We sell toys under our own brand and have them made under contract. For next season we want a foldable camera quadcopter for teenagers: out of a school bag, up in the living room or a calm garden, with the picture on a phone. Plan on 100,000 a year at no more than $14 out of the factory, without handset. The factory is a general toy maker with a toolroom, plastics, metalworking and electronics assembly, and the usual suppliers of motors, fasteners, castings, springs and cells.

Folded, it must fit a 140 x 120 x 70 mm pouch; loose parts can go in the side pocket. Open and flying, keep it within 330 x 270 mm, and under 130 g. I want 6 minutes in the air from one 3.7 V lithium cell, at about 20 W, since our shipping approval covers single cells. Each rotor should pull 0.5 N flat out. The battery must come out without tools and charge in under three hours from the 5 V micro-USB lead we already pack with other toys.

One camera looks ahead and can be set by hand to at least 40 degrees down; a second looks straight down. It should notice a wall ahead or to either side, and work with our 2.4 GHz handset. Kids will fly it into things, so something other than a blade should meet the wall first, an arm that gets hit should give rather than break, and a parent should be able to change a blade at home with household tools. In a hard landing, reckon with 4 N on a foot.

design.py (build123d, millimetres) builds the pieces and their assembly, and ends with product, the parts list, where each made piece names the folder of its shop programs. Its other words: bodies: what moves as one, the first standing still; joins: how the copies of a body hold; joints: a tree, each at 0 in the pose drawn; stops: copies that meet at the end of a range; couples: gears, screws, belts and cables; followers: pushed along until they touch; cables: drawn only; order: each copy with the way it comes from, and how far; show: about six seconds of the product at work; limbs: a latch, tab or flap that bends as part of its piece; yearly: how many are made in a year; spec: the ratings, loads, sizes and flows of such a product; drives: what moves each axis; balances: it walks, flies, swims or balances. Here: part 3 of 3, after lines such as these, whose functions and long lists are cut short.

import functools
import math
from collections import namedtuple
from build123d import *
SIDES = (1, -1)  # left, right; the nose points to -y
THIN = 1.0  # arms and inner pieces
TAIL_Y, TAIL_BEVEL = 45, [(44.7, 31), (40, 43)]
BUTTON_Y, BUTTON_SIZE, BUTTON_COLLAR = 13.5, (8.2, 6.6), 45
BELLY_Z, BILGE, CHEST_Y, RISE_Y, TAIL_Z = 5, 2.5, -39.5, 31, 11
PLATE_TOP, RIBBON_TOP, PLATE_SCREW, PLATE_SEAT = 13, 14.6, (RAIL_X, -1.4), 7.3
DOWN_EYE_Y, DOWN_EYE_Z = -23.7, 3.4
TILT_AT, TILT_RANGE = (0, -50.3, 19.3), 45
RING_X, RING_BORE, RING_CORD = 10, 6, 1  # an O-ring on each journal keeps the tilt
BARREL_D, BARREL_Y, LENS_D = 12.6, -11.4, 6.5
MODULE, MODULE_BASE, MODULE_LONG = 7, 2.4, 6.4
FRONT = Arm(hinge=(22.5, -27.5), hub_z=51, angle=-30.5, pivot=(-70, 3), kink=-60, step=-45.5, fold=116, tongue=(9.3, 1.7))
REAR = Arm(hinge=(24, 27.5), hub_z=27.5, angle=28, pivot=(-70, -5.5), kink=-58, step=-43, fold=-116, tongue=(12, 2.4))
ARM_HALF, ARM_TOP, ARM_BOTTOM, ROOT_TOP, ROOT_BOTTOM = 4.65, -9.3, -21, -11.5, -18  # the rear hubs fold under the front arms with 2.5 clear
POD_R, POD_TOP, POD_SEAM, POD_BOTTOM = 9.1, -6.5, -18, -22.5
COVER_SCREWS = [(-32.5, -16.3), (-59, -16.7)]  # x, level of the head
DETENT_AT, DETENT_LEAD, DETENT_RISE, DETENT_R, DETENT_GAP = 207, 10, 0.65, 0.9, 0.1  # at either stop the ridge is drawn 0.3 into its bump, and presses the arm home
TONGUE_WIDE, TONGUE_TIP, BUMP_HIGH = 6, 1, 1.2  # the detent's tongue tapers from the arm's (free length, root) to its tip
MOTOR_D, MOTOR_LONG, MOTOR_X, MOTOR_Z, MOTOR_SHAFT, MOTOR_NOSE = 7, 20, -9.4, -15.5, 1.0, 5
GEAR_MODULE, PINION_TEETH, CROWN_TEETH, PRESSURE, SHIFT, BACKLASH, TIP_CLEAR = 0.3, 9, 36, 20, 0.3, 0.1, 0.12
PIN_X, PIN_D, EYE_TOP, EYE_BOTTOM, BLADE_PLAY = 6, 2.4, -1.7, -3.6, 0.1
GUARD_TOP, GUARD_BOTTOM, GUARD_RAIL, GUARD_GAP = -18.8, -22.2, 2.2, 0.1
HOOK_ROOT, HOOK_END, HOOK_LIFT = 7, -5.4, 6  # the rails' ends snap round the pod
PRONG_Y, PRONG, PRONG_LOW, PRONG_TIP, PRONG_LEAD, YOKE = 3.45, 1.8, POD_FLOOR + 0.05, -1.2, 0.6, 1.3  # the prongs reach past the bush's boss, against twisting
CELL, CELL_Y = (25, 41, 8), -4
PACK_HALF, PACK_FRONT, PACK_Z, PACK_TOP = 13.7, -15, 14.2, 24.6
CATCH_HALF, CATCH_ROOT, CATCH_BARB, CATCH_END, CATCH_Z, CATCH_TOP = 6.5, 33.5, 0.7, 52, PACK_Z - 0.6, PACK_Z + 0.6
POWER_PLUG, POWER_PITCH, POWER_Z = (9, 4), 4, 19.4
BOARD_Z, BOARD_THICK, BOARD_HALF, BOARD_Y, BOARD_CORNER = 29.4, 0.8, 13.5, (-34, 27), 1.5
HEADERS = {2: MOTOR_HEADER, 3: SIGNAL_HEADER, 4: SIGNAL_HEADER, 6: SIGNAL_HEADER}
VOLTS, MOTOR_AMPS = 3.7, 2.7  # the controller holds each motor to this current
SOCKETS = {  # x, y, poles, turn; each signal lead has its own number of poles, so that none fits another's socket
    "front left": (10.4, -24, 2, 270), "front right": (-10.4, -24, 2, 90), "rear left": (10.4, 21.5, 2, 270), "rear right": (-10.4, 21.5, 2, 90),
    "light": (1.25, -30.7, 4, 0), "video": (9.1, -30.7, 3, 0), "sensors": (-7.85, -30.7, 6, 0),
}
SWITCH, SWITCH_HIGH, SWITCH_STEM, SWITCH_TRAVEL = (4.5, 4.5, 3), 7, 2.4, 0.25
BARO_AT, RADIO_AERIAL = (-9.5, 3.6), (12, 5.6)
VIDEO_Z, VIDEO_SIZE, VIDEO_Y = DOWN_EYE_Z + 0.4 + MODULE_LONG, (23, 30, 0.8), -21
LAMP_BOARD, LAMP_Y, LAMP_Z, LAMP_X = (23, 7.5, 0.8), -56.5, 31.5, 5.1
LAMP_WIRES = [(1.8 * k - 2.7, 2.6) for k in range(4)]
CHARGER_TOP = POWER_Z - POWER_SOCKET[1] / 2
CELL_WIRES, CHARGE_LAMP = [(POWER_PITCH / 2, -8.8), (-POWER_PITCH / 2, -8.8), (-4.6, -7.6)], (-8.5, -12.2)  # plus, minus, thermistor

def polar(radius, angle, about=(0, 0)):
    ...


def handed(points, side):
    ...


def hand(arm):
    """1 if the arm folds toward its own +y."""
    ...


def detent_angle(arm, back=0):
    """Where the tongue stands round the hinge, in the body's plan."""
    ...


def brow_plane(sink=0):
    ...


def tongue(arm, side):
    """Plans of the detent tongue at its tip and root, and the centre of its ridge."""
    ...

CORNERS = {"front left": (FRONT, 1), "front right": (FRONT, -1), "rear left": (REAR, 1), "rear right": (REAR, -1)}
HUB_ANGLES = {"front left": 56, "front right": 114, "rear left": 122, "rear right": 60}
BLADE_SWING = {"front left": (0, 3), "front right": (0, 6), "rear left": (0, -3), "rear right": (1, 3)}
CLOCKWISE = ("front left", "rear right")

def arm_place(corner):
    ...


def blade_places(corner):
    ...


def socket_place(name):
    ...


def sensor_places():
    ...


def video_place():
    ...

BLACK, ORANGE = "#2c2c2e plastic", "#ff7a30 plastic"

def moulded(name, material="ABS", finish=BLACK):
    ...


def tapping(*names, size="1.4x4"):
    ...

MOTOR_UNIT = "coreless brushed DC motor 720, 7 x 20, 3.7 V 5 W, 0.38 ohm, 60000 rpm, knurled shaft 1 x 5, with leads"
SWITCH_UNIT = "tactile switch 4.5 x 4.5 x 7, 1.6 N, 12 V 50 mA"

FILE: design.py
pieces = {
    **moulded("Lower body"), **moulded("Canopy"), **moulded("Belly plate"), **moulded("Power button"),
    **moulded("Light strip", "PC", "#666b73 plastic"), **moulded("Forehead window", "PC", "#1c1a1c plastic"),
    **moulded("Camera front"), **moulded("Camera back"), **moulded("Battery bay"), **moulded("Battery case"), **moulded("Battery lid"),
    **{k: v for c in CORNERS for part in ("arm", "arm cover") for k, v in moulded(f"{c.capitalize()} {part}").items()},
    **moulded("Pod cover with leg"), **moulded("Pod cover"), **moulded("Guard", "PP"),
    **moulded("Pinion", "PA6", "white plastic"), **moulded("Crown gear", "acetal (POM)", "white plastic"),
    **moulded("Hub", "PA6"), **moulded("Blade clip", "PA6"), **moulded("Blade A", "PP", ORANGE), **moulded("Blade B", "PP", ORANGE),
    "Rotor shaft": {"folder": "rotor_shaft", "material": "stainless steel 304", "finish": "stainless steel"},
    "Flight board": {"folder": "flight_board", "material": "FR4", "finish": "green"},
    "Light board": {"folder": "light_board", "material": "FR4", "finish": "green"},
    "Charge board": {"folder": "charge_board", "material": "FR4", "finish": "green"},
    "USB socket": {"bought": "micro-USB B socket, 5 V 1.8 A", "material": "stainless steel", "finish": "steel", "grams": 0.2},
    "Motor": {"bought": MOTOR_UNIT, "material": "steel", "finish": "nickel", "grams": 3.3},
    "Motor shaft": {"bought": MOTOR_UNIT, "material": "steel", "finish": "steel", "grams": 0.14},
    "Bush": {"bought": "oil-filled sintered bronze flanged bush 1.5 x 3 x 2.5, flange 4 x 0.5", "material": "sintered bronze", "finish": "bronze", "grams": 0.1},
    "Infrared sensor": {"bought": "infrared emitting diode 3 mm, 940 nm, 1.3 V 20 mA", "material": "epoxy", "finish": "#9a9ca2 plastic", "grams": 0.08},
    "Camera module": {"bought": "CMOS camera module 7 x 7, 720p, 2.8 V 0.1 W, with ribbon", "material": "glass", "finish": "#23204a plastic", "grams": 0.4},
    "Friction ring": {"bought": f"ORING {RING_BORE}x{RING_CORD}"},
    "Video board": {"bought": "Wi-Fi video module for two cameras, 23 x 30, 3.7 V 0.7 W", "material": "FR4", "finish": "#15351f plastic", "grams": 2.2},
    "Cell": {"bought": "lithium-ion pouch cell 802540, 3.7 V 600 mAh 25C, with protection circuit and thermistor", "material": "aluminium", "finish": "aluminium", "grams": 15.5},
    "Battery socket": {"bought": "battery socket, 2 poles, 4 mm pitch, 12 A", "material": "PA6", "finish": "black plastic", "grams": 0.3},
    "Battery plug": {"bought": "battery header, 2 poles, 4 mm pitch, 12 A", "material": "PA6", "finish": "black plastic", "grams": 0.6},
    "Switch": {"bought": SWITCH_UNIT, "material": "PA6", "finish": "steel", "grams": 0.1},
    "Switch plunger": {"bought": SWITCH_UNIT, "material": "PA6", "finish": "black plastic", "grams": 0.03},
    "Barometer pad": {"bought": "self-adhesive open-cell foam cap 5.5 x 5.5 x 3.5", "material": "foam", "finish": "dark grey foam", "grams": 0.01},
    **{f"{word}-pole {part}": {"bought": f"wire-to-board {part}, {HEADERS[n].pitch} pitch, {n} poles, {HEADERS[n].amps} A", "material": "PA6", "finish": "#efe8d6 plastic", "grams": grams}
       for word, n, grams in (("Two", 2, 0.15), ("Three", 3, 0.09), ("Four", 4, 0.12), ("Six", 6, 0.18)) for part in ("socket", "plug")},
    **tapping("Hub screw", "Arm screw", "Belly screw", "Bay screw", "Board screw"), **tapping("Pod screw", size="1.4x6"), **tapping("Body screw", size="1.7x8"),
}

RATIO = CROWN_TEETH / PINION_TEETH
GUARD_OFF, BLADE_FOLD, BLADE_ENDS, SPLAY, CATCH_LIFT = 60, 90, (-108, 114), 15, 6
UP, DOWN = [0, 0, 1], [0, 0, -1]
NUMBER = {corner: k + 1 for k, corner in enumerate(CORNERS)}


def copies(name, *numbers):
    return [f"{name}-{n}" for n in numbers]


def pair(name, number):
    return copies(name, 2 * number - 1, 2 * number)


def on_arm(corner, x, y, z):
    """A point of the left arm's plan, on this corner's arm."""
    return list((arm_place(corner) * Pos(x, CORNERS[corner][1] * y, z)).position)


def outward(corner):
    return [b - a for a, b in zip(on_arm(corner, 0, 0, 0), on_arm(corner, 1, 0, 0))]


def sense(corner):
    return -1 if corner in CLOCKWISE else 1


def parts(corner):
    """The copies of one corner."""
    n = NUMBER[corner]
    one = {name: f"{name}-{n}" for name in ("Guard", "Motor", "Motor shaft", "Pinion", "Crown gear", "Rotor shaft", "Hub", "Blade clip", "Hub screw")}
    blades = pair("Blade B", CLOCKWISE.index(corner) + 1) if corner in CLOCKWISE else pair("Blade A", n - 1)
    pod = f"Pod cover with leg-{n}" if "front" in corner else f"Pod cover-{n - 2}"
    return {**one, "Arm": f"{corner.capitalize()} arm-1", "Cover": f"{corner.capitalize()} arm cover-1", "Pod": pod, "Blades": blades, "Bushes": copies("Bush", n, n + 4)}


def stowed(corner):
    """The rotor turned across its arm, with both blades laid back along it."""
    arm, side = CORNERS[corner]
    turn = sense(corner) * (arm_place(corner).orientation.Z + 90 + SPLAY * hand(arm) * side - HUB_ANGLES[corner]) % 360
    blades = {f"{corner} blade {k + 1}": way * BLADE_FOLD - BLADE_SWING[corner][k] for k, way in enumerate(SIDES)}
    return {f"{corner} rotor": round(turn, 1), **blades}


def put(names, way=None, travel=20):
    return {"put": [names] if isinstance(names, str) else names, **({"from": way, "travel": travel} if way else {})}


def lead(finish, d, points):
    """A wire through (body, point) pairs; a point may bring its own direction."""
    spots = [Vector(*p[1]) for p in points]
    ways = [((b - a).normalized() if b != a else Vector()) + ((c - b).normalized() if c != b else Vector()) for a, b, c in zip(spots[:1] + spots, spots, spots[1:] + spots[-1:])]
    return {"d": d, "finish": f"{finish} rubber", "through": [[p[0], list(p[1]), list(p[2]) if len(p) > 2 else list(way.normalized())] for p, way in zip(points, ways)]}


def above_plug(place, poles, pole, rise=0):
    header = HEADERS[poles]
    return tuple((place * Pos((pole - (poles - 1) / 2) * header.pitch, 0, header.plug + rise)).position)


def into_plug(socket, pole):
    """The last two points of a wire that comes down into a plug."""
    return [("body", above_plug(socket_place(socket), SOCKETS[socket][2], pole, rise), DOWN) for rise in (0.6, 0)]


def motor_lead(corner, pole):
    arm, side = CORNERS[corner]
    h, z, start = hand(arm), ROOT_TOP - THIN - 0.9 - 0.9 * pole, 1 - 2 * pole
    neck = math.degrees(math.atan2(-arm.pivot[1], arm.kink - arm.pivot[0]))
    inside = [(MOTOR_X - MOTOR_LONG, h * start * 2.3, -14.2), (COVER_SCREWS[0][0], h * start * 2.6, -14.2), (-37, h * start * 2.2, -14.2), (-48, h * 2.2, z), (COVER_SCREWS[1][0], h * 2.6, z),
              *((*polar(r, neck + h * a, arm.pivot), z) for r, a in ((2.8, 70), (2.8, 105), (4.7, 116)))]
    y = into_plug(corner, pole)[0][1][1]
    if arm is FRONT:
        body = [(16.3, y + 0.8, 39 - 0.9 * pole), (13.4, y + 0.4, 42)]
    else:
        body = [(17.3, 21.5 - pole, 18), (16, 20.5 - pole, 24), (14.9, 18 - pole, 30), (12.6 - pole, 15.5 - pole, 37), (10.8 - pole, y - 3.2, 41.6)]
    colour = (("red", "blue") if corner in CLOCKWISE else ("white", "black"))[pole]
    return lead(colour, 0.9, [(f"{corner} arm", on_arm(corner, *p)) for p in inside] + [("body", (side * x, y, z)) for x, y, z in body] + into_plug(corner, pole))


def sensor_lead(number, leg):
    """Its loop under the dome lets the plug go in while the canopy is held 60 above the body."""
    place = sensor_places()[number]
    start, out = (place * Pos((1 - 2 * leg) * 1.27, 0, -2)).position, (place * Pos((1 - 2 * leg) * 1.27, 0, -3)).position
    end = into_plug("sensors", 2 * number + leg)
    x, y, _ = end[0][1]
    way = [
        [(start.X + 3, -32, 55.5), (6 + leg, -14, 53), (5 + leg, 2 + leg, 47), (-4 - leg, 3 + leg, 45), (-8 - leg, -12, 46), (x, y + 5, 43)],
        [(13.8, start.Y, 32), (12.5, start.Y - 2, 39), (10.5 + leg, -18, 47), (9 + leg, -35, 49), (1, -46 - leg, 46.5), (x, y - 10, 45), (x, y - 3, 41)],
        [(-13.8, start.Y, 32), (-12.5, start.Y - 2, 39), (-4, -12 + leg, 42.5), (4.5 + leg, -24, 46), (5 + leg, -37, 46), (-1, -42 - leg, 44), (x, y - 4, 41)],
    ][number]
    return lead(("red", "yellow")[leg], 0.5, [("body", tuple(start), tuple(out - start)), *(("body", p) for p in way), *end])


def video_lead(pole):
    """Plugged at both ends; its loop ahead of the bay lets the belly plate come 35 down."""
    end = into_plug("video", pole)
    x, y, _ = end[0][1]
    step = 0.7 * pole
    loop = [(3, -25.5, 21 + step), (-7, -25.5, 22 + step), (-12, -30, 22.5 + step), (-7, -35, 23 - step), (2, -36, 23 - step), (x, -36.2, 28), (x, -36.2, 35), (x, y - 2.8, 39)]
    return lead(("red", "black", "yellow")[pole], 0.6, [("body", above_plug(video_place(), 3, pole), UP), *(("body", p) for p in loop), *end])


def light_lead(pole):
    end = into_plug("light", pole)
    x, y, _ = end[0][1]
    pad = (LAMP_WIRES[pole][0], LAMP_Y + LAMP_BOARD[2] / 2, LAMP_Z + LAMP_BOARD[1] / 2 + LAMP_WIRES[pole][1])
    return lead(("red", "black", "blue", "yellow")[pole], 0.5, [("body", pad, (0, 1, 0)), ("body", (x, -42, 39)), ("body", (x, y - 3, 40)), *end])


def cell_lead(pad, colour, d):
    x, y = pad
    return lead(colour, d, [("battery", (x, CELL_Y, CHARGER_TOP + 4.3), (0, -1, 0)), ("battery", (x, y, CHARGER_TOP), DOWN)])


def ribbon(x):
    """One strand of the camera's ribbon; its loop in the body gives the 4 mm that the tilt takes."""
    _, y, z = TILT_AT
    drum = [(x, y + BARREL_Y + 1.4 + MODULE_LONG, z - 2.6), (x, y + 2, z - 3.3), (x, y + 6.4, z - 3.3)]
    return lead("orange", 0.45, [*(("camera", p, (0, 1, 0)) for p in drum), ("body", (x, CHEST_Y + 0.3, (PLATE_TOP + RIBBON_TOP) / 2), (0, 1, 0)),
                                 *(("body", (x, *p)) for p in ((-36, 15.6), (-32, 17.4), (-29, 14.6))), ("body", (x, -32, VIDEO_Z + 1.5), (0, -1, 0))])


bodies = {
    "body": [],
    "camera": ["Camera front-1", "Camera back-1", "Camera module-1", *copies("Friction ring", 1, 2)],
    "battery": ["Battery case-1", "Battery lid-1", "Cell-1", "Charge board-1", "Battery socket-1", "USB socket-1"],
    "button": ["Power button-1", "Switch plunger-1"],
}
joins = [
    ["Forehead window-1", "Canopy-1", "glue"], ["Infrared sensor-1", "Forehead window-1", "glue"], ["Infrared sensor-2", "Canopy-1", "glue"], ["Infrared sensor-3", "Canopy-1", "glue"],
    ["Light board-1", "Lower body-1", "glue"],
    ["Camera back-1", "Camera front-1", "glue"], ["Camera module-1", "Camera front-1", "glue"], ["Camera module-2", "Video board-1", "glue"],
    ["Battery lid-1", "Battery case-1", "weld"], ["Cell-1", "Battery case-1", "glue"], ["Charge board-1", "Battery case-1", "glue"],
    ["Battery socket-1", "Charge board-1", "solder"], ["USB socket-1", "Charge board-1", "solder"],
    ["Power button-1", "Switch plunger-1", "press"], ["Three-pole plug-2", "Video board-1", "press"],
    ["Battery plug-1", "Flight board-1", "solder"], ["Switch-1", "Flight board-1", "solder"], ["Barometer pad-1", "Flight board-1", "glue"],
]
SOCKET_COPIES = copies("Two-pole socket", 1, 2, 3, 4) + ["Three-pole socket-1", "Four-pole socket-1", "Six-pole socket-1"]
PLUG_COPIES = [name.replace("socket", "plug") for name in SOCKET_COPIES]
joins += [[socket, "Flight board-1", "solder"] for socket in SOCKET_COPIES] + [[plug, socket, "press"] for plug, socket in zip(PLUG_COPIES, SOCKET_COPIES)]
joints = [
    {"name": "camera tilt", "type": "hinge", "on": "body", "moves": "camera", "at": TILT_AT, "axis": [1, 0, 0], "range": [0, TILT_RANGE], "holds_by": ["Friction ring-1", "Belly plate-1"]},
    {"name": "battery", "type": "slide", "on": "body", "moves": "battery", "at": [0, TAIL_Y, POWER_Z], "axis": [0, 1, 0], "range": [0, TAIL_Y - PACK_FRONT + 2], "comes_out": True,
     "after": {"battery catch": CATCH_LIFT}, "holds_by": ["battery catch", "Lower body-1"]},
    {"name": "power button", "type": "slide", "on": "body", "moves": "button", "at": [0, BUTTON_Y, BUTTON_COLLAR], "axis": DOWN, "range": [0, SWITCH_TRAVEL], "holds_by": ["Switch plunger-1", "Switch-1"]},
]
stops = [
    *({"joint": "camera tilt", "at": at, "between": ["Camera back-1", "Lower body-1"]} for at in (0, TILT_RANGE)),
    {"joint": "battery", "at": 0, "between": ["Battery socket-1", "Battery plug-1"]},
    *({"joint": "power button", "at": at, "between": ["Switch plunger-1", "Switch-1"]} for at in (0, SWITCH_TRAVEL)),
]
limbs = [{"name": "battery catch", "of": "Battery case-1", "box": [[-CATCH_HALF - 0.4, CATCH_ROOT, CATCH_Z - 2], [CATCH_HALF + 0.4, CATCH_END + 1, CATCH_TOP + 0.2]],
          "at": [0, CATCH_ROOT, (CATCH_Z + CATCH_TOP) / 2], "axis": [1, 0, 0], "range": [0, CATCH_LIFT]}]
couples, followers, drives, arm_groups = [], [], [], []

for corner, (arm, side) in CORNERS.items():
    n, p, out = NUMBER[corner], parts(corner), outward(corner)
    link, rotor, motor, fold, guard_body, detent = (f"{corner} {word}" for word in ("arm", "rotor", "motor", "fold", "guard", "detent"))
    bodies[link] = [p["Arm"], p["Cover"], p["Pod"], p["Motor"], *p["Bushes"], *pair("Arm screw", n), *pair("Pod screw", n)]
    bodies[rotor] = [p[name] for name in ("Rotor shaft", "Crown gear", "Hub", "Blade clip", "Hub screw")]
    bodies[motor], bodies[guard_body] = [p["Motor shaft"], p["Pinion"]], [p["Guard"]]
    joins += [[p["Bushes"][0], p["Arm"], "press"], [p["Bushes"][1], p["Pod"], "press"], [p["Motor"], p["Arm"], "glue"], [p["Pod"], p["Arm"], "snap"],
              [p["Pinion"], p["Motor shaft"], "press"], [p["Crown gear"], p["Rotor shaft"], "press"], [p["Hub"], p["Rotor shaft"], "press"]]
    # Guards come off and blades are laid back before an arm folds; the rear arm goes in first, under the front one.
    first = {guard_body: GUARD_OFF, **stowed(corner)}
    if arm is FRONT:
        behind = corner.replace("front", "rear")
        first = {**first, f"{behind} guard": GUARD_OFF, **stowed(behind), f"{behind} fold": abs(REAR.fold)}
    joints += [
        {"name": fold, "type": "hinge", "on": "body", "moves": link, "at": on_arm(corner, *arm.pivot, ROOT_BOTTOM), "axis": [0, 0, side * hand(arm)], "range": [0, abs(arm.fold)],
         "after": first, "lifted": True, "holds_by": [p["Arm"], detent]},
        {"name": rotor, "type": "hinge", "on": link, "moves": rotor, "at": on_arm(corner, 0, 0, POD_TOP), "axis": [0, 0, sense(corner)]},
        {"name": motor, "type": "hinge", "on": link, "moves": motor, "at": on_arm(corner, MOTOR_X, 0, MOTOR_Z), "axis": out},
        {"name": guard_body, "type": "slide", "on": link, "moves": guard_body, "at": on_arm(corner, POD_R, 0, PRONG_LOW), "axis": out, "range": [0, GUARD_OFF], "comes_out": True,
         "holds_by": [f"{corner} hook 1", p["Pod"]]},
    ]
    for k, place in enumerate(blade_places(corner)):
        blade, swing = f"{corner} blade {k + 1}", BLADE_SWING[corner][k]
        bodies[blade], ends = [p["Blades"][k]], sorted(sense(corner) * end - swing for end in BLADE_ENDS)
        joints.append({"name": blade, "type": "hinge", "on": rotor, "moves": blade, "at": list(place.position + Vector(0, 0, EYE_TOP)), "axis": UP,
                       "range": ends, "holds_by": "load"})
        stops += [{"joint": blade, "at": at, "between": [p["Blades"][k], p["Hub"]]} for at in ends]
    stops += [{"joint": fold, "at": at, "between": [p["Arm"], "Canopy-1" if arm is FRONT else "Lower body-1"]} for at in (0, abs(arm.fold))]
    for s, name in zip(SIDES, (f"{corner} hook 1", f"{corner} hook 2")):
        inner, outer = sorted((s * (POD_R - 1), s * (POD_R + 3)))
        limbs.append({"name": name, "of": p["Guard"], "box": [[HOOK_END - 0.5, inner, GUARD_BOTTOM - 0.5], [HOOK_ROOT - 0.05, outer, POD_SEAM + 0.5]],
                      "at": on_arm(corner, HOOK_ROOT, side * s * (POD_R + GUARD_RAIL / 2), PRONG_LOW), "axis": [0, 0, -s], "range": [0, HOOK_LIFT]})
        followers.append({"joint": name, "between": [name, p["Pod"]], "toward": -1})
    stops.append({"joint": guard_body, "at": 0, "between": [p["Guard"], p["Pod"]]})
    couples.append({"follows": motor, "drive": rotor, "ratio": RATIO * sense(corner), "between": [p["Pinion"], p["Crown gear"]]})
    drives.append({"joint": rotor, "by": [p["Motor"], p["Motor shaft"]], "rated": 0.003, "peak": 0.005, "speed": 48000})  # at 1.6 A and 2.7 A
    (_, root, ridge), foot = tongue(arm, side), arm.hub_z + ROOT_BOTTOM
    xs, ys = zip(*root, *(polar(DETENT_R, a, ridge[0]) for a in range(0, 360, 45)))
    away = handed([polar(1, detent_angle(arm))], side)[0]
    limbs.append({"name": detent, "of": "Canopy-1", "box": [[min(xs) - 0.05, min(ys) - 0.05, foot], [max(xs) + 0.05, max(ys) + 0.05, foot + arm.tongue[0]]],
                  "at": [sum(xs[:4]) / 4, sum(ys[:4]) / 4, foot + arm.tongue[0]], "axis": [away[1], -away[0], 0],
                  "range": [0, round(math.degrees((DETENT_RISE - DETENT_GAP / 2) / (arm.tongue[0] - BUMP_HIGH)), 1)]})
    followers.append({"joint": detent, "between": [detent, p["Arm"]], "toward": -1})
    # The rotor is pressed on before the motor goes in, with the shaft's lower end on an anvil. Blades are changed by the hub's screw.
    arm_groups.append({"group": link, "steps": [
        put(p["Arm"]), put(p["Bushes"][0], DOWN),
        {"group": f"{corner} gear", "steps": [put(p["Crown gear"]), put(p["Rotor shaft"], UP)]}, put(f"@{corner} gear", DOWN),
        {"group": rotor, "steps": [put(p["Blade clip"]), put(p["Blades"], DOWN), put(p["Hub"], DOWN), put(p["Hub screw"], UP)]}, put(f"@{rotor}", UP),
        {"group": motor, "steps": [put([p["Motor"], p["Motor shaft"]]), put(p["Pinion"], out, 8)]}, put(f"@{motor}", DOWN),
        put(p["Cover"], DOWN), put(pair("Arm screw", n), DOWN),
        {"group": f"{corner} pod", "steps": [put(p["Pod"]), put(p["Bushes"][1], UP)]}, put(f"@{corner} pod", DOWN), put(pair("Pod screw", n), DOWN),
    ]})

order = [
    put("Lower body-1"),
    {"group": "belly", "steps": [
        put("Belly plate-1"),
        {"group": "video", "steps": [put("Video board-1"), put("Camera module-2", DOWN), put("Three-pole plug-2", UP)]}, put("@video", UP), put(copies("Board screw", 5, 6, 7, 8), UP),
        {"group": "camera", "steps": [put("Camera front-1"), put("Camera module-1", [0, 1, 0]), put("Camera back-1", [0, 1, 0]),
                                      {**put(copies("Friction ring", 1, 2)), "in_place": "opened"}]},  # stretched over the drum's ends
        put("@camera", UP),
    ]},
    put("@belly", DOWN, 35), put(copies("Belly screw", 1, 2, 3, 4), DOWN, 25),
    put("Battery bay-1", UP, 40), put(copies("Bay screw", 1, 2, 3, 4), UP, 30),
    {"group": "flight board", "steps": [put("Flight board-1"), put(["Switch-1", "Switch plunger-1"], UP), put(SOCKET_COPIES, UP), put("Battery plug-1", DOWN), put("Barometer pad-1", UP)]},
    put("@flight board", UP, 30), put(copies("Board screw", 1, 2, 3, 4), UP), put("Power button-1", UP),
    put("Light board-1", UP), put("Light strip-1", UP),
    *(step for group in arm_groups for step in (group, put(f"@{group['group']}", UP, 40))),
    put(PLUG_COPIES[:-1], UP),
    {"group": "canopy", "steps": [put("Canopy-1"), {"group": "window", "steps": [put("Forehead window-1"), put("Infrared sensor-1", [0, 1, 0], 8)]},
                                  put("@window", list(brow_plane().z_dir), 15), put("Infrared sensor-2", [-1, 0, 0], 8), put("Infrared sensor-3", [1, 0, 0], 8)]},
    put("Six-pole plug-1", UP), put("@canopy", UP, 60), put(copies("Body screw", 1, 2, 3, 4, 5, 6), DOWN, 35),
    {"group": "battery", "steps": [
        put("Battery case-1"),
        {"group": "charger", "steps": [put("Charge board-1"), put(["Battery socket-1", "USB socket-1"], UP)]}, put("@charger", UP),
        put("Cell-1", UP), put("Battery lid-1", UP),
    ]},
    put("@battery", [0, 1, 0], 70),
    *(put(parts(corner)["Guard"], outward(corner)) for corner in CORNERS),
]

# Supply: the cell gives 3.7 V, 5.4 A in hover and 11.1 A at most, through its protection circuit, the pack's socket and the header under the flight board.
# 5 V, 0.3 A, from a USB lead: the charge board in the pack, once it is taken out; it reads the cell's thermistor on a third wire.
# 3.7 V: each motor (1.6 A in hover, in pulses) has a transistor, a flyback diode, a shunt with its amplifier, a 3 A plug and its own pair of AWG 26 leads through the arm's hinge.
#   The controller reads each amplifier (0.4 V an ampere) every millisecond and shortens the pulses to hold 2.7 A; a blocked rotor, which stays at that limit on short pulses, stops all four after 0.3 s.
#   The video board (0.2 A) hangs on a switched three-wire lead (supply, ground, the phone's commands), and feeds both cameras through their ribbons.
#   The light board (35 mA), behind the same switch, has four wires for the nose lights and the infrared receivers, which look ahead and to each side through the strip.
# 3.0 V, 0.1 A, from the regulator: controller, radio, inertial sensor, barometer, current amplifiers (switched with the video board), and the three infrared emitters (19 mA, fired in turn) on the six-wire sensor lead.
# The power button wakes the controller, which turns the switched supplies on. There are no brakes, encoders or stop button: the handset's stop key cuts the motors.
cables = [
    *(motor_lead(corner, pole) for corner in CORNERS for pole in (0, 1)),
    *(sensor_lead(number, leg) for number in range(3) for leg in (0, 1)),
    *(video_lead(pole) for pole in range(3)),
    *(light_lead(pole) for pole in range(4)),
    *(ribbon(0.5 * k - 2.75) for k in range(12)),  # one flat ribbon, drawn as round strands
    lead("orange", 0.3, [("body", (0, DOWN_EYE_Y - MODULE / 2, VIDEO_Z - 1.2), (0, -1, 0)), ("body", (0, DOWN_EYE_Y - 9, VIDEO_Z), (0, -1, 0.6))]),
    *(cell_lead(*wire) for wire in zip(CELL_WIRES, ("red", "black", "yellow"), (1.3, 1.3, 0.6))),
    # Aerials of the radio and the video board: quarter-wave wires with a free end
    lead("white", 0.6, [("body", (*RADIO_AERIAL, BOARD_Z + BOARD_THICK), UP), ("body", (10, 7, 36)), ("body", (5.5, 12, 38)), ("body", (4, 24, 35.5)), ("body", (4.4, 28.8, 33.7))]),
    lead("grey", 0.8, [("body", (-2.5, -7, VIDEO_Z + VIDEO_SIZE[2]), (0, 1, 0.5)), ("body", (-2.5, 2, 11.5)), ("body", (-3, 24, 8))]),
]

ROTORS = [f"{corner} rotor" for corner in CORNERS]
STOWED = {name: value + 3600 * (name in ROTORS) for corner in CORNERS for name, value in stowed(corner).items()}
show = [
    {"light": True, "seconds": 0.3},
    {"move": {name: 1800 for name in ROTORS}, "seconds": 1.5, "steady": True},
    {"move": {**{name: 3600 for name in ROTORS}, "camera tilt": TILT_RANGE}, "seconds": 1.5, "steady": True},
    {"move": {**STOWED, "camera tilt": 0, **{f"{corner} guard": GUARD_OFF for corner in CORNERS}}, "seconds": 1},
    {"move": {f"{corner} fold": abs(REAR.fold) for corner in CORNERS if "rear" in corner}, "seconds": 1},
    {"move": {f"{corner} fold": abs(FRONT.fold) for corner in CORNERS if "front" in corner}, "seconds": 1},
]

product = {
    "name": "Folding camera quadcopter",
    "yearly": 100000,
    "pieces": pieces,
    "bodies": bodies,
    "joins": joins,
    "joints": joints,
    "stops": stops,
    "couples": couples,
    "limbs": limbs,
    "followers": followers,
    "drives": drives,
    "balances": True,
    "cables": cables,
    "order": order,
    "show": show,
    "spec": {
        "size": [302, 267, 60], "volts": VOLTS, "watts": 20, "run_hours": 0.1,
        "grams": 119,
        "loads": [*({"on": parts(corner)["Hub"], "newtons": 0.5, "way": UP} for corner in CORNERS),  # full thrust
                  *({"on": pod, "newtons": 4, "way": UP} for pod in copies("Pod cover with leg", 1, 2))],  # a hard landing
    },
}
